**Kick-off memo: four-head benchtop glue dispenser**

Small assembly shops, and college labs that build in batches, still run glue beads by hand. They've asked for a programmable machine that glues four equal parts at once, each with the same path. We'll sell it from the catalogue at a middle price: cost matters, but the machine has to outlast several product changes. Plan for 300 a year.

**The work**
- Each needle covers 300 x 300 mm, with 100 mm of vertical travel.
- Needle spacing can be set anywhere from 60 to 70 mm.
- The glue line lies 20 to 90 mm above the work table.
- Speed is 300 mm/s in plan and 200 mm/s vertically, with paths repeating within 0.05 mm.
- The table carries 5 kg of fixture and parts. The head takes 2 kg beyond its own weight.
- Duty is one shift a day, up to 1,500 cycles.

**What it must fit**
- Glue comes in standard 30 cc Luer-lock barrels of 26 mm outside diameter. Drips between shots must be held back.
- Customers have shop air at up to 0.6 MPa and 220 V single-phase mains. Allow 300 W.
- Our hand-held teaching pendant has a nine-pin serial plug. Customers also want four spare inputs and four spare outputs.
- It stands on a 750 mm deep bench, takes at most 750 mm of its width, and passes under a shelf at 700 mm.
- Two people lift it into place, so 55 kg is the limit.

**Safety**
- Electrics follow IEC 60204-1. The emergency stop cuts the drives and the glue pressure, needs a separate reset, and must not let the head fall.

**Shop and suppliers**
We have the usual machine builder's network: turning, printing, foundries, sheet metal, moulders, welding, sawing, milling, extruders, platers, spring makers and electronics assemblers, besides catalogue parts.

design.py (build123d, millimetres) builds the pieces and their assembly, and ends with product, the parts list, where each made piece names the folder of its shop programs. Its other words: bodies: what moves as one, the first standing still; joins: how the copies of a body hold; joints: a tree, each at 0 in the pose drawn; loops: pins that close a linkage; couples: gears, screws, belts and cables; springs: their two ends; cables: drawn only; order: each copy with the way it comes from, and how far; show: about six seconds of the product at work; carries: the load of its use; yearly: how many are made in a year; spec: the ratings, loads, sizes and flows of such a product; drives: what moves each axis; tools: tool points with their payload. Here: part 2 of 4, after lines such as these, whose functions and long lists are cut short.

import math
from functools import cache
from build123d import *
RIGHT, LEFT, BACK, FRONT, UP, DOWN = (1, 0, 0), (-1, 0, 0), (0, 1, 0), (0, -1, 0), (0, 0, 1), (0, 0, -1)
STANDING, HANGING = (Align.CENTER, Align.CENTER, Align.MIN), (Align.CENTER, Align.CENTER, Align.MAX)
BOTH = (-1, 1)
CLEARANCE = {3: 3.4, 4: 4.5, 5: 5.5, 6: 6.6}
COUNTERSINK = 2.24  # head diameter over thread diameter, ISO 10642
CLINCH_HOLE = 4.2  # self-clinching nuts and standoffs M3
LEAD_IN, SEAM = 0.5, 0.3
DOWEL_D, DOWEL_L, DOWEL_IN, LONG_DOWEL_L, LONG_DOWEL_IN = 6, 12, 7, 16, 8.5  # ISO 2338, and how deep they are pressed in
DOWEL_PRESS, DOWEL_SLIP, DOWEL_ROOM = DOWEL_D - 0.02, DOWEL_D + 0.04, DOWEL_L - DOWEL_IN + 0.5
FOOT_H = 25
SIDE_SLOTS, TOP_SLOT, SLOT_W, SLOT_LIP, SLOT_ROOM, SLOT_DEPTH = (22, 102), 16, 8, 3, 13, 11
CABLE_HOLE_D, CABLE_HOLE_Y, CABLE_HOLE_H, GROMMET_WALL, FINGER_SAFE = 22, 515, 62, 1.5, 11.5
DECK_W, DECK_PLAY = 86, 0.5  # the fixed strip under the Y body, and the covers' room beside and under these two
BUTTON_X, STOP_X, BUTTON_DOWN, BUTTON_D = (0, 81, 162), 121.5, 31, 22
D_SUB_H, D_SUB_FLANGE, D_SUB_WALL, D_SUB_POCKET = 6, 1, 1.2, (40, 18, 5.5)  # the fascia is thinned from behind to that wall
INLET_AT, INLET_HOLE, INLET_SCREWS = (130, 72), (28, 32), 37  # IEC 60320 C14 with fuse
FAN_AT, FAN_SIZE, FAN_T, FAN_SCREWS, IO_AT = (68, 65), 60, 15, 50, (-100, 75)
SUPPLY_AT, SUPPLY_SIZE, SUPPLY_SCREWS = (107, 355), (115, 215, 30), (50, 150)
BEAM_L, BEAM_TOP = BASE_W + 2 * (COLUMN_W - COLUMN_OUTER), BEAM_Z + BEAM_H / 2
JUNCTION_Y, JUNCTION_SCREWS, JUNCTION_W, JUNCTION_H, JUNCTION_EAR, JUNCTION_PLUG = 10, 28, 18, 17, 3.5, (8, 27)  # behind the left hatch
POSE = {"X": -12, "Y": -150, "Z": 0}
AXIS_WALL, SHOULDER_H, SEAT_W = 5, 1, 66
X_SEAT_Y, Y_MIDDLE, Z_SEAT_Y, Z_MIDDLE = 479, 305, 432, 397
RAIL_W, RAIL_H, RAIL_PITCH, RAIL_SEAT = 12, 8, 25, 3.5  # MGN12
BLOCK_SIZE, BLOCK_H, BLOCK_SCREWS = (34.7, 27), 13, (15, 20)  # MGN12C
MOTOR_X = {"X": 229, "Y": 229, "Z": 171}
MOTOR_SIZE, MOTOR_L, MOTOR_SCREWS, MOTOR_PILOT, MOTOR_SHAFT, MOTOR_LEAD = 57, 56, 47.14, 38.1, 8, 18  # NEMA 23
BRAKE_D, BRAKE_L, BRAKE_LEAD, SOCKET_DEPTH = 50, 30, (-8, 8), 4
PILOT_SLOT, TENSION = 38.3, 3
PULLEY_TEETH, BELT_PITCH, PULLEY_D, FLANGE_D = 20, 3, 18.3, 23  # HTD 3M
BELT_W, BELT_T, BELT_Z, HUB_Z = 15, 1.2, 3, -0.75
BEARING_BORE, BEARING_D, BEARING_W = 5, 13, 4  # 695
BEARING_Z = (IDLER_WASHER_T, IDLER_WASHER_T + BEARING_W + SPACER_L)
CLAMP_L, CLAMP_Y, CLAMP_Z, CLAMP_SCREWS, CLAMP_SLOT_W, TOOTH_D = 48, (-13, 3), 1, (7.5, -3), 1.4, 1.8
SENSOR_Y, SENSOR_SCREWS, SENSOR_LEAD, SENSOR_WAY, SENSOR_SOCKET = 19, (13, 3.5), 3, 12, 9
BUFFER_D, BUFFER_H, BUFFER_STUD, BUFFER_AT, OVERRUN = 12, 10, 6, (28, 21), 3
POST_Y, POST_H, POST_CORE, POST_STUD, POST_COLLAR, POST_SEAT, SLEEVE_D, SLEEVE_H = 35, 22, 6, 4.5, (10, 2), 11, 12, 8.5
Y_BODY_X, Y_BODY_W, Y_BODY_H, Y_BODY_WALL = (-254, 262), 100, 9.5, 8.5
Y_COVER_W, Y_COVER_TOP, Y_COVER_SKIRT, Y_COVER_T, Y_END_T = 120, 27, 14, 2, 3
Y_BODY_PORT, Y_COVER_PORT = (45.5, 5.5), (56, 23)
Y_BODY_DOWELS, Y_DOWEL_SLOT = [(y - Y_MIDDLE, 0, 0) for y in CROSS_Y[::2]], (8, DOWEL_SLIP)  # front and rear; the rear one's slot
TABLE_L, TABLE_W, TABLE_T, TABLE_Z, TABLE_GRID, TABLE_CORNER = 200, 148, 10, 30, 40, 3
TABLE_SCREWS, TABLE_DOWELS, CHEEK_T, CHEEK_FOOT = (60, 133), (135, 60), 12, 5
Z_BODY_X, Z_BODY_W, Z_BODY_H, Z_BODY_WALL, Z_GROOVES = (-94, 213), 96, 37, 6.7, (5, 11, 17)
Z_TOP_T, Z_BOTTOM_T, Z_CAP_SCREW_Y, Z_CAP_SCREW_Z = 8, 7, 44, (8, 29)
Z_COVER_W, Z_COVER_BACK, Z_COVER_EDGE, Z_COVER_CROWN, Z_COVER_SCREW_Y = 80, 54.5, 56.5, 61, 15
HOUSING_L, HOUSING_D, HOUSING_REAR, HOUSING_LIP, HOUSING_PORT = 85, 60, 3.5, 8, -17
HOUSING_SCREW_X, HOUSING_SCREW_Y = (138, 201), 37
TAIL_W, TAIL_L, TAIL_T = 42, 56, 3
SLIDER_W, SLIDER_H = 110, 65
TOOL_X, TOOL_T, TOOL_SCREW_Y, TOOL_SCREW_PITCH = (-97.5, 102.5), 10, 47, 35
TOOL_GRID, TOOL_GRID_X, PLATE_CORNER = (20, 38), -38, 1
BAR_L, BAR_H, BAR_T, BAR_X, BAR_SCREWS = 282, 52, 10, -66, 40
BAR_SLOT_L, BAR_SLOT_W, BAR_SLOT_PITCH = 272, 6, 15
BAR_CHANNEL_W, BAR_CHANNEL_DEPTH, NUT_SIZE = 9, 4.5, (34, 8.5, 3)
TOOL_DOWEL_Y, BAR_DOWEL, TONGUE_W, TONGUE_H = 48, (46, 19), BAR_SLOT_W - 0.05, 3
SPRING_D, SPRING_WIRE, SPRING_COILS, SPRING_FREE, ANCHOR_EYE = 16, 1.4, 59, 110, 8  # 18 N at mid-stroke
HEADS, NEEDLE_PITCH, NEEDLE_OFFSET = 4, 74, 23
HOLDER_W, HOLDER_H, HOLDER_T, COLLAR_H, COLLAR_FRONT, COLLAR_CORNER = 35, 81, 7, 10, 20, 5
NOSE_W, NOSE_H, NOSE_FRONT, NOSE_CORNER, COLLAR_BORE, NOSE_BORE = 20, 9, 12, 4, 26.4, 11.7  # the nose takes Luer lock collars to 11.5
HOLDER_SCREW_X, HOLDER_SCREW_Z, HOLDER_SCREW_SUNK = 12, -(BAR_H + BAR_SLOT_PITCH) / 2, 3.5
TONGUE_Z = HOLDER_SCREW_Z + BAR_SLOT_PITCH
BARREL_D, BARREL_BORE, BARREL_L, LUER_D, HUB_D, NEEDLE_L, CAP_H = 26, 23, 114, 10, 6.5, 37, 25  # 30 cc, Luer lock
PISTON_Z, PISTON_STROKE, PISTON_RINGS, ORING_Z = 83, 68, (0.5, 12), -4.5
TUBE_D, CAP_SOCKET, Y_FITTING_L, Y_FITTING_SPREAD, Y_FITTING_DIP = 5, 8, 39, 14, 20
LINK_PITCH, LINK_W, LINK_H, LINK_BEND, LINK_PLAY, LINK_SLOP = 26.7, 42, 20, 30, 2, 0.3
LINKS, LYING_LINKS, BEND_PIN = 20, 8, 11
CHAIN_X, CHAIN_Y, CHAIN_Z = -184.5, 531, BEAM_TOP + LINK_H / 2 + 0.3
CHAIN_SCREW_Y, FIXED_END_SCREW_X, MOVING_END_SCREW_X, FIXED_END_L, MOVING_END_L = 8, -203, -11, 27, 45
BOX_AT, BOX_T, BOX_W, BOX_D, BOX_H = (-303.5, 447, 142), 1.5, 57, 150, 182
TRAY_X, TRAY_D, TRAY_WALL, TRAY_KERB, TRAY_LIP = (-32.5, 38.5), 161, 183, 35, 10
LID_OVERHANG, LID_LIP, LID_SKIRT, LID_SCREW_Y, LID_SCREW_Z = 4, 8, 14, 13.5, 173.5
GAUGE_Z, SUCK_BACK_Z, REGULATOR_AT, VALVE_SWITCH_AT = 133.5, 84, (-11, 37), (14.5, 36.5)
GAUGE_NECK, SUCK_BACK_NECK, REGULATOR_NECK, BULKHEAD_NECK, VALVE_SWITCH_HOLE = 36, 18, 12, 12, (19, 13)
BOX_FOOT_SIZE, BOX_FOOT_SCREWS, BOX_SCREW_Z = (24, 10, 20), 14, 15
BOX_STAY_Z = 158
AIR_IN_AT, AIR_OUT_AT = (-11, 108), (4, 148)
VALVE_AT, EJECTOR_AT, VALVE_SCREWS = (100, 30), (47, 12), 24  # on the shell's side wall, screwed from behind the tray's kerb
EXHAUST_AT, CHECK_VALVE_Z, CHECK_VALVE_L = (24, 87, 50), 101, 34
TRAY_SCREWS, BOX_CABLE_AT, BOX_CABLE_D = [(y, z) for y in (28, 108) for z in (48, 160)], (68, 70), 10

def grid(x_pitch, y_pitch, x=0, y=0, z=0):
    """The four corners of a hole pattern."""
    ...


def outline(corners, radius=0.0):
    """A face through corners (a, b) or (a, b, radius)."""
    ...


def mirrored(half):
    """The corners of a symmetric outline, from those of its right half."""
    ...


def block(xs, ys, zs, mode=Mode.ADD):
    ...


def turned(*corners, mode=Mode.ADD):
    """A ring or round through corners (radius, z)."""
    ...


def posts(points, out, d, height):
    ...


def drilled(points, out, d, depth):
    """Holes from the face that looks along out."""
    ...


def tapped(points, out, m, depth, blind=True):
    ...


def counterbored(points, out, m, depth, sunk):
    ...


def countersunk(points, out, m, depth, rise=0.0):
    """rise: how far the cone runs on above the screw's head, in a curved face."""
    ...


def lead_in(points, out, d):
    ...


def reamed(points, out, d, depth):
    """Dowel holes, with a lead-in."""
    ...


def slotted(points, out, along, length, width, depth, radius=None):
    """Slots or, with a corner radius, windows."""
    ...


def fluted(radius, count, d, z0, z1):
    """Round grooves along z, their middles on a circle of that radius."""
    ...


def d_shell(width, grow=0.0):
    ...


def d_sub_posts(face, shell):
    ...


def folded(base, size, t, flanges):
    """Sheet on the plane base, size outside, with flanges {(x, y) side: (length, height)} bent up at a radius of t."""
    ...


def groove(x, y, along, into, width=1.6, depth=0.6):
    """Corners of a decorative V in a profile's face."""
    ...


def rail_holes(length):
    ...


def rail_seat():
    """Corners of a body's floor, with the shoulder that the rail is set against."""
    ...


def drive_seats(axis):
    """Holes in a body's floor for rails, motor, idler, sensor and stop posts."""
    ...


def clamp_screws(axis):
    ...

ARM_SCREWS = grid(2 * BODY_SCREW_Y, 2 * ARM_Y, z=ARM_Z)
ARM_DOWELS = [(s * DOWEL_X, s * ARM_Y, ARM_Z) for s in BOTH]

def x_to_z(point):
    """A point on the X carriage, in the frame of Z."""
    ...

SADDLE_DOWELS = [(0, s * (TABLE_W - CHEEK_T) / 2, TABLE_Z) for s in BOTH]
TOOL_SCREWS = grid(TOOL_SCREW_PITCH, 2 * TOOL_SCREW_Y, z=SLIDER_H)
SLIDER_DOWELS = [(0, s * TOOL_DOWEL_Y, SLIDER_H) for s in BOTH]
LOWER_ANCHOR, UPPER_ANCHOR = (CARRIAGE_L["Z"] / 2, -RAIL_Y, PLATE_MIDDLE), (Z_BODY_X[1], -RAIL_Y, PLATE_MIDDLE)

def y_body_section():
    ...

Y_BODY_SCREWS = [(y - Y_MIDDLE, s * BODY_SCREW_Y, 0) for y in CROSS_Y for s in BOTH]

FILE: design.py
@cache
def make_y_body():
    with BuildPart() as body:
        extrude(Plane.YZ.offset(Y_BODY_X[0]) * y_body_section(), Y_BODY_X[1] - Y_BODY_X[0])
        drive_seats("Y")
        countersunk(Y_BODY_SCREWS, UP, 5, AXIS_WALL)
        # Its dowels stand in two cross members: the front one locates it, and the rear one, in a slot along the travel, holds it square
        drilled(Y_BODY_DOWELS[:1], UP, DOWEL_SLIP, AXIS_WALL)
        slotted(Y_BODY_DOWELS[1:], UP, RIGHT, *Y_DOWEL_SLOT, AXIS_WALL)
        for x, out in zip(Y_BODY_X, (LEFT, RIGHT)):
            tapped([(x, s * Y_BODY_PORT[0], Y_BODY_PORT[1]) for s in BOTH], out, 4, 10.5)
    return body.part


def y_cover_section():
    half, under = Y_COVER_W / 2, Y_COVER_TOP - Y_COVER_T
    boss = (Y_COVER_PORT[0] - 3.5, Y_COVER_PORT[1] - 3.2)
    return outline(mirrored([(boss[0], under, 1), (*boss, 2.5), (half - Y_COVER_T, boss[1], 1), (half - Y_COVER_T, Y_COVER_SKIRT),
                             (half, Y_COVER_SKIRT), (half, Y_COVER_TOP, 1)]), 0.5)


@cache
def make_y_cover():
    with BuildPart() as cover:
        extrude(Plane.YZ.offset(Y_BODY_X[0]) * y_cover_section(), Y_BODY_X[1] - Y_BODY_X[0])
        for x, out in zip(Y_BODY_X, (LEFT, RIGHT)):
            tapped([(x, s * Y_COVER_PORT[0], Y_COVER_PORT[1]) for s in BOTH], out, 3, 8)
    return cover.part


@cache
def make_y_end_plate():
    foot, top = Y_BODY_W / 2, Y_COVER_W / 2
    with BuildPart() as plate:
        extrude(Plane.YZ * outline(mirrored([(foot, DECK_PLAY - AXIS_WALL), (foot, 4, 3), (top, Y_COVER_SKIRT, 3), (top, Y_COVER_TOP, 1)]), 0.5), Y_END_T)
        for (y, z), m in ((Y_BODY_PORT, 4), (Y_COVER_PORT, 3)):
            drilled([(0, s * y, z) for s in BOTH], LEFT, CLEARANCE[m], Y_END_T)
    return plate.part


FLUSH_M5 = 5.2


@cache
def make_table():
    with BuildPart() as table:
        with BuildSketch():
            RectangleRounded(TABLE_L, TABLE_W, TABLE_CORNER)
        extrude(amount=TABLE_T)
        tapped([(TABLE_GRID * (i - 2), TABLE_GRID * (j - 1.5), TABLE_T) for i in range(5) for j in range(4)], UP, 3, 6)
        drilled(grid(*TABLE_DOWELS, z=TABLE_T), UP, DOWEL_D, TABLE_T)  # for a fixture's dowels
        counterbored(grid(*TABLE_SCREWS, z=TABLE_T), UP, 5, TABLE_T, FLUSH_M5)
        reamed([(x, y, 0) for x, y, _ in SADDLE_DOWELS], DOWN, DOWEL_SLIP, DOWEL_ROOM)
    return table.part


# ---------------------------------------------------------------- Z module and head

def z_body_section():
    half = Z_BODY_W / 2
    inner = half - Z_BODY_WALL
    lines = [*[c for z in Z_GROOVES for c in groove(half, z, (0, 1), (-1, 0))], *groove(half, 24, (0, 1), (-1, 0), 3, 1)]
    return outline(mirrored([(half, -AXIS_WALL, 1), *lines, (half, Z_BODY_H, 2), (inner, Z_BODY_H), (inner, SHOULDER_H), *rail_seat()]), 0.5)


HOUSING_SCREWS = [(x, s * HOUSING_SCREW_Y, SHOULDER_H) for x in HOUSING_SCREW_X for s in BOTH]
TOP_CAP_SCREWS = [(s * Z_CAP_SCREW_Y, z) for z in (Z_CAP_SCREW_Z[0], HOUSING_PORT) for s in BOTH]
BOTTOM_CAP_SCREWS = [(s * Z_CAP_SCREW_Y, z) for z in Z_CAP_SCREW_Z for s in BOTH]
BUFFER_SEATS = [(Z_BODY_X[0], s * BUFFER_AT[0], BUFFER_AT[1]) for s in BOTH]
TAIL_SCREWS = [(POSE["X"] - MOVING_END_SCREW_X, Z_SEAT_Y - CHAIN_Y + s * CHAIN_SCREW_Y) for s in BOTH]
Z_TOP, Z_BOTTOM = Z_BODY_X[1] + Z_TOP_T, Z_BODY_X[0] - Z_BOTTOM_T
Z_COVER_HOLES = [(x, s * Z_COVER_SCREW_Y, Z_COVER_CROWN - 1) for x in (Z_BOTTOM + 4.2, Z_TOP - 4.2) for s in BOTH]


@cache
def make_z_body():
    with BuildPart() as body:
        extrude(Plane.YZ.offset(Z_BODY_X[0]) * z_body_section(), Z_BODY_X[1] - Z_BODY_X[0])
        drive_seats("Z")
        countersunk([(*x_to_z(p)[:2], 0) for p in ARM_SCREWS], UP, 5, AXIS_WALL)
        drilled([x_to_z(p) for p in ARM_DOWELS], DOWN, DOWEL_SLIP, AXIS_WALL + SHOULDER_H)
        drilled([(*x_to_z(p)[:2], 0) for p in clamp_screws("X")], UP, 6.5, AXIS_WALL)  # for the key of X's belt clamp
        drilled(HOUSING_SCREWS, UP, CLEARANCE[4], AXIS_WALL + SHOULDER_H)
        tapped([(Z_BODY_X[1], *p) for p in TOP_CAP_SCREWS[:2]], RIGHT, 3, 9)
        tapped([(Z_BODY_X[0], *p) for p in BOTTOM_CAP_SCREWS], LEFT, 3, 7)
    return body.part


def housing_section():
    half, front = Z_BODY_W / 2, -AXIS_WALL
    inner, rear, lip = half - Z_BODY_WALL, front - HOUSING_D, HOUSING_SCREW_Y - 5
    lines = [c for z in (-52, -47, -42, -25, -21, -17) for c in groove(half, z, (0, 1), (-1, 0))]
    return outline(mirrored([(half, rear, 2), *lines, (half, front, 1), (lip, front), (lip, front - HOUSING_LIP), (inner, front - HOUSING_LIP, 1),
                             (inner, rear + HOUSING_REAR, 2)]), 0.5)


HOUSING_SLOT, HOUSING_SLOT_SIZE, BRAKE_WAY = (201, 29), (18, 15), BRAKE_D + TENSION + 1


@cache
def make_motor_housing():
    with BuildPart() as housing:
        extrude(Plane.YZ.offset(Z_BODY_X[1]) * housing_section(), -HOUSING_L)
        tapped([(x, y, -AXIS_WALL) for x, y, _ in HOUSING_SCREWS], UP, 4, HOUSING_LIP, blind=False)
        tapped([(Z_BODY_X[1], *p) for p in TOP_CAP_SCREWS[2:]], RIGHT, 3, 9)
        slotted([(*HOUSING_SLOT, -AXIS_WALL - HOUSING_D)], DOWN, BACK, *HOUSING_SLOT_SIZE, HOUSING_REAR)
        drilled([(MOTOR_X["Z"], 0, -AXIS_WALL - HOUSING_D)], DOWN, BRAKE_WAY, HOUSING_REAR)  # the brake stands out under the tail
    return housing.part


def z_cap_front():
    """Corners of both caps, from the body's side to the cover."""
    return [(Z_BODY_W / 2, Z_BODY_H, 2), (Z_COVER_W / 2 - 1, Z_BODY_H, 3.5), (Z_COVER_W / 2 - 1, Z_COVER_BACK)]


def z_top_cap_outline():
    rear = -AXIS_WALL - HOUSING_D
    return outline(mirrored([(TAIL_W / 2, rear - TAIL_L, 2), (TAIL_W / 2, rear, 3.5), (Z_BODY_W / 2, rear, 2), *z_cap_front()]), 1)


def z_bottom_cap_outline():
    return outline(mirrored([(Z_BODY_W / 2, -AXIS_WALL), *z_cap_front()]), 1)


@cache
def make_z_top_cap():
    rear = -AXIS_WALL - HOUSING_D
    with BuildPart() as cap:
        extrude(Plane.YZ.offset(Z_BODY_X[1]) * z_top_cap_outline(), Z_TOP_T)
        block((Z_BODY_X[1], Z_TOP - TAIL_T), (-Z_BODY_W, Z_BODY_W), (rear - TAIL_L, rear), Mode.SUBTRACT)  # the tail lies over the chain's end
        countersunk([(Z_TOP, *p) for p in TOP_CAP_SCREWS + TAIL_SCREWS], RIGHT, 3, Z_TOP_T)
        tapped([UPPER_ANCHOR], LEFT, 4, 4.8)
        tapped([(x, y, Z_COVER_BACK) for x, y, _ in Z_COVER_HOLES[2:]], UP, 3, 7.5)
    return cap.part


@cache
def make_z_bottom_cap():
    with BuildPart() as cap:
        extrude(Plane.YZ.offset(Z_BOTTOM) * z_bottom_cap_outline(), Z_BOTTOM_T)
        drilled([(Z_BOTTOM, *p) for p in BOTTOM_CAP_SCREWS], LEFT, CLEARANCE[3], Z_BOTTOM_T)
        tapped(BUFFER_SEATS, RIGHT, 4, Z_BOTTOM_T, blind=False)
        tapped([(x, y, Z_COVER_BACK) for x, y, _ in Z_COVER_HOLES[:2]], UP, 3, 7.5)
    return cap.part


def z_cover_section():
    half = Z_COVER_W / 2
    with BuildSketch() as section:
        with BuildLine():
            ThreePointArc((-half, Z_COVER_EDGE), (0, Z_COVER_CROWN), (half, Z_COVER_EDGE))
            Polyline((half, Z_COVER_EDGE), (half, Z_COVER_BACK), (-half, Z_COVER_BACK), (-half, Z_COVER_EDGE))
        make_face()
        fillet(section.vertices(), 0.5)
    return section.sketch


@cache
def make_z_cover():
    with BuildPart() as cover:
        extrude(Plane.YZ.offset(Z_BOTTOM) * z_cover_section(), Z_TOP - Z_BOTTOM)
        countersunk(Z_COVER_HOLES, UP, 3, 6, rise=1)
    return cover.part


BAR_HOLES = [(BAR_X + s * BAR_SCREWS / 2, 0) for s in BOTH]
BAR_ROWS, BAR_CHANNEL_L = [s * BAR_SLOT_PITCH / 2 for s in BOTH], BAR_SLOT_L + BAR_CHANNEL_W - BAR_SLOT_W
BAR_SCREW_SUNK = 6
PLATE_DOWELS = [(BAR_X + BAR_DOWEL[1], s * BAR_DOWEL[0], TOOL_T) for s in BOTH]


def tool_plate_outline():
    return outline([(x, s * SLIDER_W / 2) for x, s in ((TOOL_X[0], -1), (TOOL_X[1], -1), (TOOL_X[1], 1), (TOOL_X[0], 1))], PLATE_CORNER)


@cache
def make_tool_plate():
    with BuildPart() as plate:
        extrude(tool_plate_outline(), TOOL_T)
        for step in (0, 2 * TOOL_SCREW_PITCH):  # the upper four stay empty
            counterbored([(x + step, y, TOOL_T) for x, y, _ in TOOL_SCREWS], UP, 5, TOOL_T, FLUSH_M5)
            reamed([(x + step, y, 0) for x, y, _ in SLIDER_DOWELS], DOWN, DOWEL_SLIP, DOWEL_ROOM)
        reamed(PLATE_DOWELS, UP, DOWEL_PRESS, TOOL_T)
        spare = [(TOOL_GRID_X + i * TOOL_GRID[0], j * TOOL_GRID[1]) for i in range(-2, 3) for j in (-1, 0, 1)]
        tapped([(x, y, TOOL_T) for x, y in spare + BAR_HOLES], UP, 4, TOOL_T, blind=False)
    return plate.part


@cache
def make_syringe_bar():
    """Along x, its face up."""
    with BuildPart() as bar:
        with BuildSketch():
            RectangleRounded(BAR_L, BAR_H, PLATE_CORNER)
        extrude(amount=BAR_T)
        slotted([(0, y, BAR_T) for y in BAR_ROWS], UP, RIGHT, BAR_SLOT_L, BAR_SLOT_W, BAR_T)
        slotted([(0, y, 0) for y in BAR_ROWS], DOWN, RIGHT, BAR_CHANNEL_L, BAR_CHANNEL_W, BAR_CHANNEL_DEPTH)
        counterbored([(0, s * BAR_SCREWS / 2, BAR_T) for s in BOTH], UP, 4, BAR_T, BAR_SCREW_SUNK)
        reamed([(s * BAR_DOWEL[0], BAR_DOWEL[1], 0) for s in BOTH], DOWN, DOWEL_SLIP, DOWEL_ROOM)
    return bar.part


@cache
def make_holder_nut():
    with BuildPart() as nut:
        with BuildSketch():
            RectangleRounded(*NUT_SIZE[:2], 2)
        extrude(amount=NUT_SIZE[2])
        tapped([(s * HOLDER_SCREW_X, 0, 0) for s in BOTH], DOWN, 3, NUT_SIZE[2], blind=False)
    return nut.part


def holder_front():
    """The holder as seen from the front."""
    return outline(mirrored([(NOSE_W / 2, -HOLDER_H), (NOSE_W / 2, NOSE_H - HOLDER_H + 3, 10), (HOLDER_W / 2, -BAR_H, 3), (HOLDER_W / 2, 0)]))


COLLAR_SCREW_Z, NOSE_SCREW_Z = -COLLAR_H / 2, NOSE_H / 2 - HOLDER_H


@cache
def make_holder():
    """With the syringe in place, a ball-ended key reaches the two screws in its back at a lean of 10 degrees."""
    plate = NEEDLE_OFFSET - HOLDER_T
    with BuildPart() as holder:
        extrude(Plane.XZ.offset(-NEEDLE_OFFSET) * holder_front(), NEEDLE_OFFSET + COLLAR_FRONT)
        block((-HOLDER_W, HOLDER_W), (-COLLAR_FRONT, plate), (NOSE_H - HOLDER_H, -COLLAR_H), Mode.SUBTRACT)
        block((-HOLDER_W, HOLDER_W), (-COLLAR_FRONT, -NOSE_FRONT), (-HOLDER_H, -COLLAR_H), Mode.SUBTRACT)
        for front, corner in ((COLLAR_FRONT, COLLAR_CORNER), (NOSE_FRONT, NOSE_CORNER)):
            chamfer([e for e in holder.edges().filter_by(Axis.Z) if abs(e.center().Y + front) < 0.01], corner)
        block((-HOLDER_W / 2, HOLDER_W / 2), (NEEDLE_OFFSET, NEEDLE_OFFSET + TONGUE_H), [TONGUE_Z + s * TONGUE_W / 2 for s in BOTH])  # runs in the upper slot
        chamfer(holder.edges().filter_by(Axis.X).group_by(Axis.Y)[-1], LEAD_IN)
        nose = (0, (LUER_D - NOSE_BORE) / 2, NOSE_H - HOLDER_H)  # the screw seats the collar in the back of this bore, on the needle line
        for mouth, bore, depth in (((0, 0, 0), COLLAR_BORE, COLLAR_H), (nose, NOSE_BORE, NOSE_H)):
            drilled([mouth], UP, bore, depth)
            lead_in([mouth], UP, bore)
        tapped([(0, -COLLAR_FRONT, COLLAR_SCREW_Z), (0, -NOSE_FRONT, NOSE_SCREW_Z)], FRONT, 4, 9, blind=False)
        counterbored([(s * HOLDER_SCREW_X, plate, HOLDER_SCREW_Z) for s in BOTH], FRONT, 3, HOLDER_T, HOLDER_SCREW_SUNK)
    return holder.part


# ---------------------------------------------------------------- air box

SHELL_H = BOX_H - 3 * BOX_T - 0.5
LID_X, LID_Y = (BOX_T - BOX_W / 2, BOX_W / 2 + 2), (-LID_OVERHANG, BOX_D + BOX_T)
LID_W, LID_D, TRAY_W = LID_X[1] - LID_X[0], LID_Y[1] - LID_Y[0], TRAY_X[1] - TRAY_X[0]
TRAY_SHEET = (Plane((sum(TRAY_X) / 2, BOX_D / 2, 0), RIGHT, UP), (TRAY_W, TRAY_D), BOX_T,
              {(0, -1): (TRAY_W - 7, TRAY_LIP), (0, 1): (TRAY_W - 7, TRAY_LIP), (-1, 0): (TRAY_D - 16, TRAY_KERB), (1, 0): (TRAY_D - 10, TRAY_WALL)})
SHELL_SHEET = (Plane((-BOX_W / 2, BOX_D / 2, BOX_T + SHELL_H / 2), BACK, RIGHT), (BOX_D, SHELL_H), BOX_T,
               {(-1, 0): (SHELL_H, BOX_W), (1, 0): (SHELL_H, BOX_W)})
LID_SHEET = (Plane((sum(LID_X) / 2, sum(LID_Y) / 2, BOX_H), RIGHT, DOWN), (LID_W, LID_D), BOX_T,
             {(0, 1): (LID_W + 1.5, LID_LIP), (0, -1): (LID_W + 1.5, LID_SKIRT), (1, 0): (LID_D - 16, LID_LIP), (-1, 0): (LID_D - 16, LID_SKIRT)})
BOX_FEET_Y = (BOX_T + BOX_FOOT_SIZE[1] / 2, BOX_D - BOX_T - BOX_FOOT_SIZE[1] / 2)
BOX_FOOT_HOLES = [(s * BOX_FOOT_SCREWS / 2, y, 0) for y in BOX_FEET_Y for s in BOTH]
VALVE_HOLES = [(-BOX_W / 2, y + s * VALVE_SCREWS / 2, z) for y, z in (VALVE_AT, EJECTOR_AT) for s in BOTH]
BOX_STAY_HOLES = [(TRAY_X[1], BOX_FEET_Y[1], BOX_STAY_Z + s * BOX_FOOT_SCREWS / 2) for s in BOTH]  # a third foot, on the tall wall
SHELL_REAR_HOLES = [(0, BOX_D, BOX_SCREW_Z), (TRAY_X[1] - BOX_SCREW_Z, BOX_D, BOX_STAY_Z)]
LID_SIDE_SCREW = (-BOX_W / 2, LID_SCREW_Y, LID_SCREW_Z)
LID_REAR_SCREW = (0, BOX_D + BOX_T, LID_SCREW_Z)

@cache
def make_air_box_tray():
    with BuildPart() as tray:
        folded(*TRAY_SHEET)
        drilled(BOX_FOOT_HOLES, DOWN, CLEARANCE[4], BOX_T)
        drilled([(TRAY_X[1], *p) for p in TRAY_SCREWS] + BOX_STAY_HOLES, RIGHT, CLEARANCE[4], BOX_T)
        drilled([(TRAY_X[1], *BOX_CABLE_AT)], RIGHT, BOX_CABLE_D + 0.5, BOX_T)
    return tray.part


@cache
def make_air_box_shell():
    """It carries the whole air circuit, which is piped on the bench through its open side."""
    with BuildPart() as shell:
        folded(*SHELL_SHEET)
        for (x, z), neck in (((0, GAUGE_Z), GAUGE_NECK), ((0, SUCK_BACK_Z), SUCK_BACK_NECK), (REGULATOR_AT, REGULATOR_NECK)):
            drilled([(x, 0, z)], FRONT, neck + 0.4, BOX_T)
        slotted([(VALVE_SWITCH_AT[0], 0, VALVE_SWITCH_AT[1])], FRONT, UP, *VALVE_SWITCH_HOLE, BOX_T, 1)
        drilled([(x, BOX_D, z) for x, z in (AIR_IN_AT, AIR_OUT_AT)], BACK, BULKHEAD_NECK + 0.4, BOX_T)
        drilled([(0, 0, BOX_SCREW_Z)], FRONT, CLEARANCE[4], BOX_T)
        drilled(SHELL_REAR_HOLES, BACK, CLEARANCE[4], BOX_T)
        drilled([LID_SIDE_SCREW, *VALVE_HOLES], LEFT, CLEARANCE[3], BOX_T)
        drilled([LID_REAR_SCREW], BACK, CLINCH_HOLE, 2 * BOX_T)
    return shell.part


@cache
def make_air_box_lid():
    """Its lips reach over the shell's front and rear; its left skirt goes inside."""
    with BuildPart() as lid:
        folded(*LID_SHEET)
        drilled([LID_SIDE_SCREW], LEFT, CLINCH_HOLE, 2 * BOX_T)
        drilled([LID_REAR_SCREW], BACK, CLEARANCE[3], BOX_T)
    return lid.part


@cache
def make_air_box_foot():
    with BuildPart() as foot:
        Box(*BOX_FOOT_SIZE, align=STANDING)
        tapped([(s * BOX_FOOT_SCREWS / 2, 0, 0) for s in BOTH], DOWN, 4, 8)
        tapped([(0, -BOX_FOOT_SIZE[1] / 2, BOX_SCREW_Z - BOX_T)], FRONT, 4, BOX_FOOT_SIZE[1], blind=False)
    return foot.part


# ---------------------------------------------------------------- bought: fasteners

def hexagon(across_flats, z0, z1, mode=Mode.ADD):
    with BuildSketch(Plane.XY.offset(z0)) as face:
        RegularPolygon(across_flats / 2, 6, major_radius=False)
    extrude(face.sketch, z1 - z0, mode=mode)


STANDARD = {"Cap screw": "ISO4762", "Button screw": "ISO7380", "Countersunk screw": "ISO10642", "Pan screw": "ISO7045", "Set screw": "ISO4026"}


@cache
def make_screw(kind, m, length):
    r, lead = m / 2, min(0.12 * m, 0.6)
    tip = [(0, -length), (r - lead, -length), (r, lead - length)]
    key = {3: 2, 4: 2.5, 5: 3, 6: 4}[m]
    with BuildPart() as screw:
        if kind == "Cap screw":
            head = {3: 5.5, 4: 7, 5: 8.5, 6: 10}[m] / 2
            turned(*tip, (r, 0), (head, 0), (head, 0.9 * m), (head - 0.1 * m, m), (0, m))
            hexagon({3: 2.5, 4: 3, 5: 4, 6: 5}[m], 0.45 * m, m, Mode.SUBTRACT)
        elif kind == "Button screw":
            turned(*tip, (r, 0), (0.95 * m, 0), (0.95 * m, 0.08 * m), (0.85 * m, 0.22 * m), (0.39 * m, 0.55 * m), (0, 0.55 * m))
            hexagon(key, 0.2 * m, 0.55 * m, Mode.SUBTRACT)
        elif kind == "Countersunk screw":
            head = COUNTERSINK * m / 2
            turned(*tip, (r, r - head), (head, 0), (0, 0))
            hexagon(key, -0.44 * m, 0, Mode.SUBTRACT)
        elif kind == "Pan screw":
            head, high = {3: (2.8, 2.4), 4: (4, 3.1)}[m]
            turned(*tip, (r, 0), (head, 0), (head, high, 0.55 * high), (0, high))
            for size in ((m, 0.2 * m), (0.2 * m, m)):
                with Locations((0, 0, high)):
                    Box(*size, 0.55 * high, align=HANGING, mode=Mode.SUBTRACT)
        else:
            turned(*tip, (r, 0), (0, 0))
            hexagon(r, -0.5 * m, 0, Mode.SUBTRACT)
    return screw.part


@cache
def make_ring(bore, outside, height):
    with BuildPart() as ring:
        Cylinder(outside / 2, height, align=STANDING)
        drilled([(0, 0, 0)], DOWN, bore, height)
    return ring.part


@cache
def make_nut(thread, across_flats, height):
    with BuildPart() as nut:
        hexagon(across_flats, 0, height)
        drilled([(0, 0, 0)], DOWN, thread, height)
    return nut.part


@cache
def make_lock_nut():
    with BuildPart() as nut:
        hexagon(7, 0, 3.2)
        turned((0, 3.2), (3.3, 3.2), (2.8, 5), (0, 5))
        drilled([(0, 0, 0)], DOWN, 4, 5)
    return nut.part


@cache
def make_pin(d, length):
    with BuildPart() as pin:
        Cylinder(d / 2, length, align=STANDING)
        chamfer(pin.edges().filter_by(GeomType.CIRCLE), d / 10)
    return pin.part


@cache
def make_clinch_nut():
    with BuildPart() as nut:
        turned((1.5, -0.9), (2.1, -0.9), (2.1, 0), (3.15, 0), (3.15, 1.5), (1.5, 1.5))
    return nut.part


@cache
def make_t_nut():
    """Under the lips of an 8 mm slot that runs along x."""
    with BuildPart() as nut:
        extrude(Plane.YZ * outline(mirrored([(6.2, -9), (6.2, -SLOT_LIP), (3.85, -SLOT_LIP), (3.85, -1)])), 9, both=True)
        drilled([(0, 0, 0)], UP, 6, 9)
    return nut.part


@cache
def make_grommet(hole, length, slit=False):
    """Its collar lies on z = 0. A slit one goes round the cables once their plugs are through the hole, and keeps fingers out."""
    bore = FINGER_SAFE / 2 if slit else hole / 2 - GROMMET_WALL
    with BuildPart() as grommet:
        turned((bore, -length), (hole / 2 - 0.5, -length), (hole / 2, 1 - length), (hole / 2, 0), (hole / 2 + 1.5, 0), (hole / 2 + 1.5, 1.5), (bore, 1.5))
        if slit:
            block((0, hole), (-SEAM / 2, SEAM / 2), (-length, 1.5), Mode.SUBTRACT)
    return grommet.part


@cache
def make_oval_grommet(slot, length):
    """Its collar lies on z = 0."""
    with BuildPart() as grommet:
        for grow, z, high, mode in ((3, 0, 1.5, Mode.ADD), (0, -length, length, Mode.ADD), (-2.4, -length, length + 1.5, Mode.SUBTRACT)):
            with BuildSketch(Plane.XY.offset(z)):
                SlotOverall(slot[0] + grow, slot[1] + grow)
            extrude(amount=high, mode=mode)
    return grommet.part


@cache
def make_foot():
    with BuildPart() as foot:
        turned((0, -FOOT_H), (11, -FOOT_H, 2), (15, 0), (3, 0), (3, 12), (0, 12))
    return foot.part


# ---------------------------------------------------------------- bought: drive

def rail_section():
    half = RAIL_W / 2
    return outline(mirrored([(half, 0), (half, 4.6), (half - 0.9, 5.6), (half, 6.6), (half, RAIL_H)]))


@cache
def make_rail(length):
    with BuildPart() as rail:
        extrude(Plane.YZ * rail_section(), length / 2, both=True)
        holes = [(x, 0, RAIL_H) for x in rail_holes(length)]
        drilled(holes, UP, 3.5, RAIL_H)
        drilled(holes, UP, 6, RAIL_H - RAIL_SEAT)
    return rail.part


@cache
def make_rail_block():
    length, width = BLOCK_SIZE
    with BuildPart() as runner:
        block((-length / 2, length / 2), (-width / 2, width / 2), (3, BLOCK_H - 0.5))  # end caps with wipers
        block((-11, 11), (-width / 2, width / 2), (3, BLOCK_H))
        extrude(Plane.YZ * rail_section(), length, both=True, mode=Mode.SUBTRACT)
        drilled(grid(*BLOCK_SCREWS, z=BLOCK_H), UP, 3, 3.5)
    return runner.part


ROTOR = ((MOTOR_SHAFT / 2, -50), (MOTOR_SHAFT / 2, -42), (15, -42), (15, -14), (MOTOR_SHAFT / 2, -14))


def keyed_socket(x, y, z, length, width):
    """A plug's room, with its key way, in a face that looks down."""
    block((x - length / 2, x + length / 2), (y - width / 2, y + width / 2), (z, z + SOCKET_DEPTH), Mode.SUBTRACT)
    block((x - 1, x + 1), (y - width / 2 - 0.6, y), (z, z + SOCKET_DEPTH), Mode.SUBTRACT)


MOTOR_SOCKET = {False: (MOTOR_LEAD, MOTOR_LEAD, -MOTOR_L), True: (*BRAKE_LEAD, -MOTOR_L - BRAKE_L)}


@cache
def make_motor(braked=False):
    """Its face lies at z = 0."""
    half = MOTOR_SIZE / 2
    with BuildPart() as motor:
        extrude(outline(mirrored([(half, -half), (half, half)]), 4), -10)
        extrude(outline(mirrored([(half - 9, -half), (half, 9 - half), (half, half - 9), (half - 9, half)]), 3), -MOTOR_L)
        posts([(0, 0, 0)], UP, MOTOR_PILOT, 1.6)
        turned((0, -50), *[(r + 0.3 * (r > 10), z) for r, z in ROTOR], (MOTOR_SHAFT / 2, 2), (0, 2), mode=Mode.SUBTRACT)
        drilled(grid(MOTOR_SCREWS, MOTOR_SCREWS), UP, 4, 10)
        if braked:
            turned((0, -MOTOR_L - BRAKE_L), (BRAKE_D / 2, -MOTOR_L - BRAKE_L, 2), (BRAKE_D / 2, -MOTOR_L), (0, -MOTOR_L))
        keyed_socket(*MOTOR_SOCKET[braked], 10 if braked else 7, 7)
    return motor.part


@cache
def make_motor_rotor():
    with BuildPart() as rotor:
        turned((0, -50), *ROTOR, (MOTOR_SHAFT / 2, 23.5), (MOTOR_SHAFT / 2 - 0.5, 24), (0, 24))
        block((MOTOR_SHAFT / 2 - 0.5, MOTOR_SHAFT), (-4, 4), (2, 24), Mode.SUBTRACT)
    return rotor.part


def pulley_teeth(z0, z1):
    fluted(PULLEY_D / 2 - 0.3, PULLEY_TEETH, TOOTH_D, z0, z1)


@cache
def make_pulley():
    z0, z1, bore = BELT_Z - 0.5, BELT_Z + BELT_W + 0.5, MOTOR_SHAFT / 2
    with BuildPart() as pulley:
        turned((bore, -3), (8, -3), (8, z0 - 1), (FLANGE_D / 2, z0 - 1), (FLANGE_D / 2, z0), (PULLEY_D / 2, z0), (PULLEY_D / 2, z1),
               (FLANGE_D / 2, z1), (FLANGE_D / 2, z1 + 1), (bore, z1 + 1))
        pulley_teeth(z0, z1)
        for out in (RIGHT, BACK):
            drilled([(8 * out[0], 8 * out[1], HUB_Z)], out, 3, 5)
    return pulley.part


IDLER_Z, IDLER_FLANGE, IDLER_SEAT, IDLER_WAY = (BELT_Z - 2, BELT_Z + BELT_W + 2), 1.5, BEARING_D - 0.01, 11
IDLER_WEB = (BEARING_Z[0] + BEARING_W, BEARING_Z[1] - 0.1)  # shorter than the spacer, which sets the bearings


@cache
def make_idler():
    """Toothed like the pulley; its web is caught between the two bearings."""
    (z0, z1), rim, seat = IDLER_Z, FLANGE_D / 2, IDLER_SEAT / 2
    web = [(seat, IDLER_WEB[1]), (IDLER_WAY / 2, IDLER_WEB[1]), (IDLER_WAY / 2, IDLER_WEB[0]), (seat, IDLER_WEB[0])]
    with BuildPart() as idler:
        turned((seat + LEAD_IN, z0), (rim, z0), (rim, z0 + IDLER_FLANGE), (PULLEY_D / 2, z0 + IDLER_FLANGE), (PULLEY_D / 2, z1 - IDLER_FLANGE),
               (rim, z1 - IDLER_FLANGE), (rim, z1), (seat + LEAD_IN, z1), (seat, z1 - LEAD_IN), *web, (seat, z0 + LEAD_IN))
        pulley_teeth(z0 + IDLER_FLANGE, z1 - IDLER_FLANGE)
    return idler.part


@cache
def make_belt(centres):
    with BuildPart() as belt:
        with BuildSketch(Plane.XY.offset(BELT_Z)):
            with Locations((centres / 2, 0)):
                SlotCenterToCenter(centres, PULLEY_D + 2 * BELT_T)
                SlotCenterToCenter(centres, PULLEY_D, mode=Mode.SUBTRACT)
        extrude(amount=BELT_W)
    return belt.part


@cache
def make_home_sensor():
    with BuildPart() as sensor:
        block((-3.2, SENSOR_SCREWS[0] + 3.5), (-6.7, 6.7), (0, 3))
        block((-3.2, 3.2), (-6.7, 6.7), (0, 14))
        block((-4, 4), (-2.5, 2.5), (5, 14), Mode.SUBTRACT)
        block((SENSOR_LEAD - 3, SENSOR_LEAD + 3), (-4.7, 4.7), (-SENSOR_SOCKET, 0))
        keyed_socket(SENSOR_LEAD, 0, -SENSOR_SOCKET, 4.4, 7)
        drilled([(SENSOR_SCREWS[0], s * SENSOR_SCREWS[1], 0) for s in BOTH], DOWN, 3.2, 3)
    return sensor.part


@cache
def make_buffer():
    with BuildPart() as buffer:
        turned((0, -BUFFER_STUD), (2, -BUFFER_STUD), (2, 0), (BUFFER_D / 2, 0), (BUFFER_D / 2, BUFFER_H, 1), (0, BUFFER_H))
    return buffer.part


@cache
def make_stop_post():
    """The carriage runs into its sleeve from the side; the rail blocks pass under that, and stay clear of the shank."""
    core, collar, high = POST_CORE / 2, POST_COLLAR[0] / 2, POST_COLLAR[1]
    with BuildPart() as post:
        turned((0, -POST_STUD), (core, -POST_STUD), (core, 0), (collar, 0), (collar, high), (core, high, 1), (core, POST_H), (0, POST_H))
        hexagon(3, POST_H - 3, POST_H, Mode.SUBTRACT)
    return post.part


@cache
def make_spring_anchor():
    with BuildPart() as anchor:
        posts([(0, 0, 0)], DOWN, 4, 4)
        hexagon(7, 0, 3)
        block((-1, 1), (-3.2, 3.2), (3, ANCHOR_EYE + 2.5))
        drilled([(1, 0, ANCHOR_EYE - 0.6)], RIGHT, 2.5, 2)
    return anchor.part


def chain_cheeks(start, end, ears_at=None, sockets_at=None):
    """A link's two side plates, along x; the outside of the bend lies toward -z."""
    half, r = LINK_W / 2, LINK_H / 2
    for s in BOTH:
        out, outer, inner = (0, s, 0), (s * (half - 3), s * half), (s * (half - 6), s * (half - 3.2))
        block((start, end), (inner[0], outer[1]), (-r, r))
        if ears_at is not None:  # outer ears with pins
            drilled([(ears_at, outer[0], 0)], out, LINK_H + 0.6, 3)
            block((ears_at, ears_at + 4), (inner[0], outer[0]), (0, r), Mode.SUBTRACT)
            posts([(ears_at, outer[0], 0)], out, LINK_H, 3)
            posts([(ears_at, inner[0], 0)], out, 5, 3)
            for wide, zs in ((1.4, (-8.5, 0)), (3.6, (2.6, 4.2))):  # the catch's slit and window
                block((ears_at - wide / 2, ears_at + wide / 2), (s * (half - 1.2), outer[1]), zs, Mode.SUBTRACT)
        if sockets_at is not None:  # inner ears with holes
            drilled([(sockets_at, outer[1], 0)], out, LINK_H + 0.6, 3.2)
            block((sockets_at - 4, sockets_at), (inner[1], outer[1]), (0, r), Mode.SUBTRACT)
            posts([(sockets_at, inner[0], 0)], out, LINK_H, 2.8)
            drilled([(sockets_at, inner[1], 0)], out, 5.2, 2.8)


CHAIN_ROOM = (6 - LINK_W / 2, LINK_W / 2 - 6)


@cache
def make_chain_link():
    r = LINK_H / 2
    with BuildPart() as link:
        chain_cheeks(0, LINK_PITCH, 0, LINK_PITCH)
        block((0.7, LINK_PITCH - 0.7), CHAIN_ROOM, (-r, 2.5 - r))
        block((6, LINK_PITCH - 6), CHAIN_ROOM, (r - 2.5, r))
    return link.part


@cache
def make_chain_fixed_end():
    r, screw_x = LINK_H / 2, FIXED_END_SCREW_X - CHAIN_X
    with BuildPart() as end:
        chain_cheeks(-FIXED_END_L, 0, sockets_at=0)
        fillet(end.edges().filter_by(Axis.Y).group_by(Axis.X)[0].group_by(Axis.Z)[-1], r)
        block((-FIXED_END_L, -11), (-LINK_W / 2, LINK_W / 2), (BEAM_TOP - CHAIN_Z, 2.5 - r))
        block((-FIXED_END_L, -0.7), CHAIN_ROOM, (-r, 2.5 - r))
        countersunk([(screw_x, s * CHAIN_SCREW_Y, 2.5 - r) for s in BOTH], UP, 3, 3)
    return end.part


def chain_angles(travel=0.0):
    """The bend at each pin: the half circle rolls on by half of the carriage's travel."""
    def entered(t):
        t = max(-1.0, min(1.0, t))
        return 0.5 + t - t * abs(t) / 2

    first = BEND_PIN + travel / (2 * LINK_PITCH)
    return [LINK_BEND * (entered(k - first) - entered(k - first - 180 / LINK_BEND)) for k in range(LINKS + 1)]


def chain_places():
    """Each link, and last the moving end, at its rear pin."""
    places = [Pos(CHAIN_X - LINK_PITCH, CHAIN_Y, CHAIN_Z)]
    for angle in chain_angles():
        places.append(places[-1] * Pos(LINK_PITCH, 0, 0) * Rot(0, -angle, 0))
    return places[1:]


CHAIN = chain_places()
MOVING_END_FACE = CHAIN[-1].position.Z - (Z_MIDDLE + Z_TOP - TAIL_T)
MOVING_END_HOLES = [(CHAIN[-1].position.X - MOVING_END_SCREW_X, s * CHAIN_SCREW_Y, MOVING_END_FACE) for s in BOTH]


@cache
def make_chain_moving_end():
    r, step, length = LINK_H / 2, CHAIN[-1].position.X - POSE["X"] - TAIL_W / 2 - 0.5, MOVING_END_L
    with BuildPart() as end:
        chain_cheeks(0, length, ears_at=0)
        block((0.7, step), CHAIN_ROOM, (-r, 2.5 - r))
        block((step, length), (-LINK_W, LINK_W), (-r, MOVING_END_FACE), Mode.SUBTRACT)
        block((step, length), CHAIN_ROOM, (MOVING_END_FACE, MOVING_END_FACE + 3.5))
        drilled(MOVING_END_HOLES, DOWN, 3, 3.5)
    return end.part


# ---------------------------------------------------------------- bought: syringes and air

BARREL_EARS, BARREL_FLANGE = (23, 15), 2.5


@cache
def make_barrel():
    """Its shoulder lies at z = 0."""
    r, bore = BARREL_D / 2, BARREL_BORE / 2
    with BuildPart() as barrel:
        with BuildSketch(Plane.XY.offset(BARREL_L)):
            Ellipse(*BARREL_EARS)
            Circle(bore, mode=Mode.SUBTRACT)
        extrude(amount=-BARREL_FLANGE)
        turned((HUB_D / 2, -NOSE_H), (LUER_D / 2, -NOSE_H), (LUER_D / 2, 0), (7.5, 0), (r, 7, 16), (r, BARREL_L), (bore, BARREL_L), (bore, 7.5, 14),
               (6.8, 1.5), (1.2, 1.5), (1.2, -3), (HUB_D / 2, -3))
    return barrel.part


@cache
def make_piston():
    r = BARREL_BORE / 2 - 0.2
    seats = [c for z in PISTON_RINGS for c in ((r, z), (r - 1, z), (r - 1, z + 4), (r, z + 4))]
    with BuildPart() as piston:
        turned((0, -11), (1, -11), (7.5, 0), (r, 0), *seats, (r, 22), (r - 2.5, 22), (r - 2.5, 2), (0, 2))
    return piston.part


@cache
def make_needle():
    with BuildPart() as needle:
        turned((1.2, -3), (HUB_D / 2, -3), (HUB_D / 2, -22), (1.6, -25), (1.4, -30), (0.8, -30.5), (0.8, -NEEDLE_L), (0.6, -NEEDLE_L), (0.6, -24), (1.2, -20))
    return needle.part


@cache
def make_air_cap():
    """It stands on the barrel's flange, and a quarter turn hooks it under the ears."""
    plug, ear = BARREL_BORE / 2 - 0.2, BARREL_EARS[0]
    with BuildPart() as cap:
        extrude(outline(mirrored([(5, -16, 12), (ear + 3.5, -8.5, 4), (ear + 3.5, 8.5, 4), (5, 16, 12)])), 4)
        chamfer(cap.edges().group_by(Axis.Z)[-1], 1)
        for s in BOTH:
            extrude(outline([(s * (ear - 5), -8.5), (s * (ear + 3.5), -8.5, 4), (s * (ear + 3.5), 8.5, 4), (s * (ear - 5), 8.5)]), -7.5)
        drilled([(0, 0, 0)], UP, 2 * ear + 0.6, BARREL_FLANGE)
        turned((0, -8), (plug - 0.6, -8), (plug, -7), (plug, ORING_Z - 1.1), (10.3, ORING_Z - 1.1), (10.3, ORING_Z + 1.1), (plug, ORING_Z + 1.1), (plug, 1),
               (5, 1), (5, 10), (3.5, 11.5), (3.5, 16), (5.5, 16), (5.5, CAP_H), (0, CAP_H))
        fluted(5.9, 8, 2, 16, CAP_H)  # the tube nut's grip
        block((0, 7), (-1.5, 1.5), (4, 10))
        for s in BOTH:  # a groove down each hook
            block((s * (ear + 2), s * (ear + 4)), (-2.5, 2.5), (-7.5, 0), Mode.SUBTRACT)
        drilled([(0, 0, CAP_H)], UP, 3, CAP_H + 8)
        drilled([(0, 0, CAP_H)], UP, TUBE_D, CAP_SOCKET)
    return cap.part


@cache
def make_o_ring():
    with BuildPart() as ring:
        Torus(10.75, 0.75)
    return ring.part


@cache
def make_y_fitting():
    """From its inlet along x to two outlets, one above the other."""
    outlets = [(Y_FITTING_L, 0, s * Y_FITTING_SPREAD / 2) for s in BOTH]
    with BuildPart() as fitting:
        posts([(0, 0, 0)], RIGHT, 12.5, 2)
        posts([(0, 0, 0)], RIGHT, 9, 5)
        posts([(3.5, 0, 0)], RIGHT, 12.5, 15)
        posts(outlets, LEFT, 12.5, 2)
        posts(outlets, LEFT, 9, 5)
        posts([(x - 3.5, y, z) for x, y, z in outlets], LEFT, 12.5, 19)
        for x in (2.2, 5.4):  # ribs round the three sleeves
            posts([(3.5 + x, 0, 0)], RIGHT, 13.3, 1.2)
            posts([(Y_FITTING_L - 3.5 - x, y, z) for _, y, z in outlets], LEFT, 13.3, 1.2)
        block((16.5, 33), (-4, 4), (-5, 5))
        drilled([(0, 0, 0)], LEFT, TUBE_D, 21)
        drilled(outlets, RIGHT, TUBE_D, 20)
        block((18, 21), (-1.5, 1.5), (-7, 7), Mode.SUBTRACT)
        drilled([(27, 4, 0)], BACK, 3.2, 8)
    return fitting.part


def ports(points, out, height=6):
    """Push-in fittings for the 5 mm tube."""
    posts(points, out, 9, height)
    drilled([Vector(p) + Vector(out) * height for p in points], out, TUBE_D, height)


@cache
def make_gauge():
    """This and all that follows stands in a panel whose face is z = 0."""
    with BuildPart() as gauge:
        turned((0, -22), (GAUGE_NECK / 2, -22), (GAUGE_NECK / 2, 0), (20.5, 0), (20.5, 9, 1.5), (18, 9), (18, 4), (0, 4))
        ports([(0, 0, -22)], DOWN, 12)
        drilled([(0, 0, 4)], UP, 1.5, 4)
    return gauge.part


@cache
def make_gauge_dial():
    with BuildPart() as dial:
        posts([(0, 0, 4)], UP, 36, 1)
        drilled([(0, 0, 5)], UP, 2, 1)
        with BuildSketch(Plane.XY.offset(5)):
            with PolarLocations(15.5, 21, -45, 270, endpoint=True):
                Rectangle(3, 0.5)
        extrude(amount=-0.3, mode=Mode.SUBTRACT)
    return dial.part


@cache
def make_gauge_pointer():
    with BuildPart() as pointer:
        posts([(0, 0, 5.5)], UP, 4, 1.5)
        posts([(0, 0, 0)], UP, 1.5, 6)
        extrude(Plane.XY.offset(6) * Rot(0, 0, 135) * outline(mirrored([(1.3, -8), (0.3, 16)])), 0.6)
    return pointer.part


@cache
def make_gauge_window():
    with BuildPart() as window:
        posts([(0, 0, 8)], UP, 36, 0.8)
    return window.part


SUCK_BACK_PORTS, REGULATOR_PORTS = [(-6, 0, -30), (6, 0, -30)], [(-6, 6, -42), (6, 6, -42), (0, -6, -42)]


@cache
def make_suck_back_valve():
    with BuildPart() as valve:
        turned((0, -30), (13, -30), (13, -BOX_T), (SUCK_BACK_NECK / 2, -BOX_T), (SUCK_BACK_NECK / 2, 10), (3, 10), (3, 22), (0, 22))
        ports(SUCK_BACK_PORTS, DOWN)
    return valve.part


@cache
def make_regulator():
    with BuildPart() as regulator:
        block((-12, 12), (-12, 12), (-42, -BOX_T))
        turned((0, -2), (REGULATOR_NECK / 2, -2), (REGULATOR_NECK / 2, 6), (3, 6), (3, 14), (0, 14))
        ports(REGULATOR_PORTS, DOWN)
    return regulator.part


@cache
def make_knob(d, z0, z1, flutes, flute_d):
    with BuildPart() as knob:
        turned((3, z0), (d / 2, z0, 1), (d / 2, z1, 1.5), (0, z1), (0, z1 - 4), (3, z1 - 4))
        fluted((d + flute_d) / 2 - 0.7, flutes, flute_d, z0, z1 - 2)
    return knob.part


@cache
def make_bulkhead():
    with BuildPart() as bulkhead:
        hexagon(15, 0, 4)
        posts([(0, 0, 4)], UP, 11, 5)
        posts([(0, 0, 0)], DOWN, BULKHEAD_NECK, 13)
        drilled([(0, 0, 9)], UP, TUBE_D, 22)
    return bulkhead.part


VALVE_INLET, VALVE_PORTS, VALVE_LEAD, EJECTOR_PORTS = (0, -20, 14), [(0, -13, 28), (0, 0, 28)], (0, 22, 44), [(0, -13, 20), (0, 0, 20)]


@cache
def make_solenoid_valve():
    with BuildPart() as valve:
        block((-9, 9), (-20, 16), (0, 28))
        block((-9, 9), (10, 33), (6, VALVE_LEAD[2]))  # coil
        ports([VALVE_INLET], FRONT)
        ports(VALVE_PORTS, UP)
        drilled([(0, s * VALVE_SCREWS / 2, 0) for s in BOTH], DOWN, 3, 6)
    return valve.part


@cache
def make_ejector():
    with BuildPart() as ejector:
        block((-6.5, 6.5), (-19, 16), (0, 20))
        posts([(0, 16, 12)], BACK, 11, 17)  # silencer
        ports(EJECTOR_PORTS, UP)
        drilled([(0, s * VALVE_SCREWS / 2, 0) for s in BOTH], DOWN, 3, 6)
    return ejector.part


@cache
def make_check_valve():
    """It lets a shot's air out past the ejector, and shuts under the suck-back's vacuum."""
    with BuildPart() as valve:
        turned((0, 0), (5.5, 0), (5.5, 2), (4.5, 2), (4.5, 3.5), (5.5, 3.5), (5.5, 24), (4.5, 24), (3.5, CHECK_VALVE_L), (0, CHECK_VALVE_L))
        drilled([(0, 0, 0)], DOWN, TUBE_D, 15)
    return valve.part


# ---------------------------------------------------------------- bought: electrics

BUTTON_L, STOP_L, ROCKER_L, D_SUB_L, INLET_L = 30, 38, 22, 11, 24


@cache
def make_button():
    with BuildPart() as button:
        turned((0, -BUTTON_L), (8, -BUTTON_L), (8, -16), (BUTTON_D / 2, -16), (BUTTON_D / 2, 0), (12.5, 0), (12.5, 0.8), (10, 2.5), (9, 2.5), (9, 1),
               (7.2, 1), (7.2, 2.5), (0, 2.5))
    return button.part


@cache
def make_stop_body():
    with BuildPart() as body:
        turned((0, -14), (BUTTON_D / 2, -14), (BUTTON_D / 2, 0), (13.8, 0), (13.8, 2), (12.5, 2.5), (12.5, 8), (11, 10), (7, 10), (7, 0), (0, 0))
        block((-1.5, 1.5), (10, 12.5), (-2.5, 0))  # key
        block((-8, 8), (-7, 7), (-STOP_L, -14))  # contact block
    return body.part


@cache
def make_stop_head():
    with BuildPart() as head:
        turned((0, 0), (7, 0), (7, 13.5), (16, 13.5), (16, 21.5, 2), (0, 22.5))
        fluted(16.5, 24, 2.4, 13.5, 23.5)
    return head.part


@cache
def make_rocker_frame(hole, panel):
    length, width = hole
    with BuildPart() as frame:
        extrude(outline(mirrored([(length / 2 + 1.5, -width / 2 - 1.5), (length / 2 + 1.5, width / 2 + 1.5)]), 1), 2)
        extrude(outline(mirrored([(length / 2 - 0.1, 0.1 - width / 2), (length / 2 - 0.1, width / 2 - 0.1)]), 2), -ROCKER_L)
        for s in BOTH:  # sprung barbs behind the panel
            barb = outline([(s * (length / 2 - 0.2), -panel), (s * (length / 2 + 0.5), -panel), (s * (length / 2 - 0.2), -panel - 5)])
            extrude(Plane.XZ * barb, 3, both=True)
        block((2 - length / 2, length / 2 - 2), (1.5 - width / 2, width / 2 - 1.5), (-4, 2), Mode.SUBTRACT)
    return frame.part


@cache
def make_rocker(hole):
    half = hole[0] / 2 - 2
    with BuildPart() as rocker:
        extrude(Plane.XZ * outline([(-half, -4), (half, -4), (half, 2.5), (0, 3), (-half, 6)]), hole[1] / 2 - 1.5, both=True)
    return rocker.part


@cache
def make_d_sub_shell(shell, seat):
    """seat: where its flange's face lies, behind the panel or on it; either way the jack posts end level with its mouth."""
    face = Plane.XY.offset(seat)
    with BuildPart() as socket:
        extrude(face * outline(mirrored([(shell[1] / 2 + 3, -6.2), (shell[1] / 2 + 3, 6.2)]), 1), -D_SUB_FLANGE)
        extrude(face * d_shell(shell[0], 0.2), D_SUB_H)
        extrude(face * d_shell(shell[0], -0.3), D_SUB_H, both=True, mode=Mode.SUBTRACT)
        if seat < 0:  # riveted nuts
            posts(d_sub_posts(face, shell), DOWN, 5, 3)
            drilled(d_sub_posts(face, shell), UP, 3, 3)
        else:  # eyelets
            posts(d_sub_posts(face, shell), UP, 5, D_SUB_WALL)
            drilled(d_sub_posts(Plane.XY, shell), DOWN, 3.2, seat + D_SUB_WALL)
    return socket.part


@cache
def make_d_sub_insert(shell, ways, seat):
    mouth = seat + D_SUB_H
    with BuildPart() as insert:
        extrude(Plane.XY.offset(mouth) * d_shell(shell[0], -0.3), -mouth - D_SUB_L)
        drilled([(1.385 * (k - (ways - 1) / 2), 1.42 * (-1) ** k, mouth) for k in range(ways)], UP, 1.1, 4)
    return insert.part


@cache
def make_jack_post():
    high = D_SUB_H - D_SUB_WALL
    with BuildPart() as post:
        hexagon(4.75, 0, high)
        posts([(0, 0, 0)], DOWN, 3, 6)
        drilled([(0, 0, high)], UP, 2.6, 4)
    return post.part


@cache
def make_mains_inlet():
    (w, h), ear = INLET_HOLE, INLET_SCREWS / 2
    with BuildPart() as inlet:
        extrude(outline(mirrored([(w / 2 + 1, -h / 2 - 1.5), (ear + 6, 0, 5), (w / 2 + 1, h / 2 + 1.5)]), 2), 3)
        extrude(outline(mirrored([(w / 2 - 0.3, 0.3 - h / 2), (w / 2 - 0.3, h / 2 - 0.3)]), 2), -INLET_L)
        extrude(Plane.XY.offset(3) * outline(mirrored([(12.2, -3), (12.2, 8.5), (7.5, 13.5)]), 1), -17, mode=Mode.SUBTRACT)
        for x, y in ((-7, 3), (0, 7), (7, 3)):
            block((x - 1, x + 1), (y - 2, y + 2), (-14, 1))
        block((-11, 11), (-14, -6), (3, 4))  # fuse drawer
        drilled([(s * ear, 0, 3) for s in BOTH], UP, CLEARANCE[3], 3)
    return inlet.part


@cache
def make_fan():
    half = FAN_SIZE / 2
    with BuildPart() as fan:
        extrude(outline(mirrored([(half, -half), (half, half)]), 4), -FAN_T)
        drilled([(0, 0, 0)], UP, FAN_SIZE - 3, FAN_T)
        posts([(0, 0, -1)], DOWN, 24, FAN_T - 1)
        with BuildSketch(Plane.XY.offset(-FAN_T)):
            with PolarLocations(20, 4, 45):
                Rectangle(20, 3)
        extrude(amount=2)
        with Locations(*[Rot(0, 0, 360 * k / 7) * Pos(19, 0, -7) * Rot(35, 0, 0) for k in range(7)]):
            Box(16, 13, 1)
        drilled(grid(FAN_SCREWS, FAN_SCREWS), UP, 4.3, FAN_T)
    return fan.part


@cache
def make_bridge_socket():
    half = JUNCTION_W / 2
    with BuildPart() as socket:
        extrude(outline(mirrored([(JUNCTION_SCREWS / 2 + 4, -5), (JUNCTION_SCREWS / 2 + 4, 5)]), 3), JUNCTION_EAR)
        Box(JUNCTION_W, JUNCTION_W, JUNCTION_H, align=STANDING)
        extrude(Plane.XY.offset(JUNCTION_PLUG[0]) * keyed_square(half - 2), JUNCTION_H, mode=Mode.SUBTRACT)
        block((-2, 2), (-half - 1, -half), (JUNCTION_H - 3, JUNCTION_H))  # the latch's nose
        drilled([(s * JUNCTION_SCREWS / 2, 0, 0) for s in BOTH], DOWN, CLEARANCE[3], JUNCTION_EAR)
    return socket.part


def keyed_square(half):
    return outline([(-half, -half), (half, -half), (half, half - 3), (half - 3, half), (-half, half)])


@cache
def make_bridge_plug():
    half, (foot, top), catch = JUNCTION_W / 2, JUNCTION_PLUG, JUNCTION_H - 3
    latch = [(0, top), (-half - 2.2, top), (-half - 2.2, catch - 2), (-half - 1, catch - 2), (-half - 0.4, catch), (-half - 1, catch), (-half - 1, top - 1.5), (0, top - 1.5)]
    with BuildPart() as plug:
        extrude(Plane.XY.offset(foot) * keyed_square(half - 2), top - foot)
        extrude(Plane.YZ * outline(latch), 2, both=True)
    return plug.part


TERMINAL_H = 11
SUPPLY_TERMINALS = {"L": 42, "N": 32.5, "PE": 23, "0 V": 4, "0 V board": -5.5, "24 V": -24.5, "24 V board": -34}
DRIVER_TERMINALS = {"signal": -32, "24 V": 4, "0 V": 12, "motor": 34}
EARED = {"filter": (48, 44, 30), "relay": (48, 34, 36)}


@cache
def make_power_supply():
    w, length, h = SUPPLY_SIZE
    with BuildPart() as supply:
        Box(w, length, h, align=STANDING)
        block((-w / 2 + 2, w / 2 - 2), (-length / 2, 18 - length / 2), (3, h), Mode.SUBTRACT)
        slotted([(0, 12 * k, h) for k in range(-6, 8)], UP, RIGHT, 90, 4, 1)
        drilled(grid(*SUPPLY_SCREWS), DOWN, 4, 5)
    return supply.part
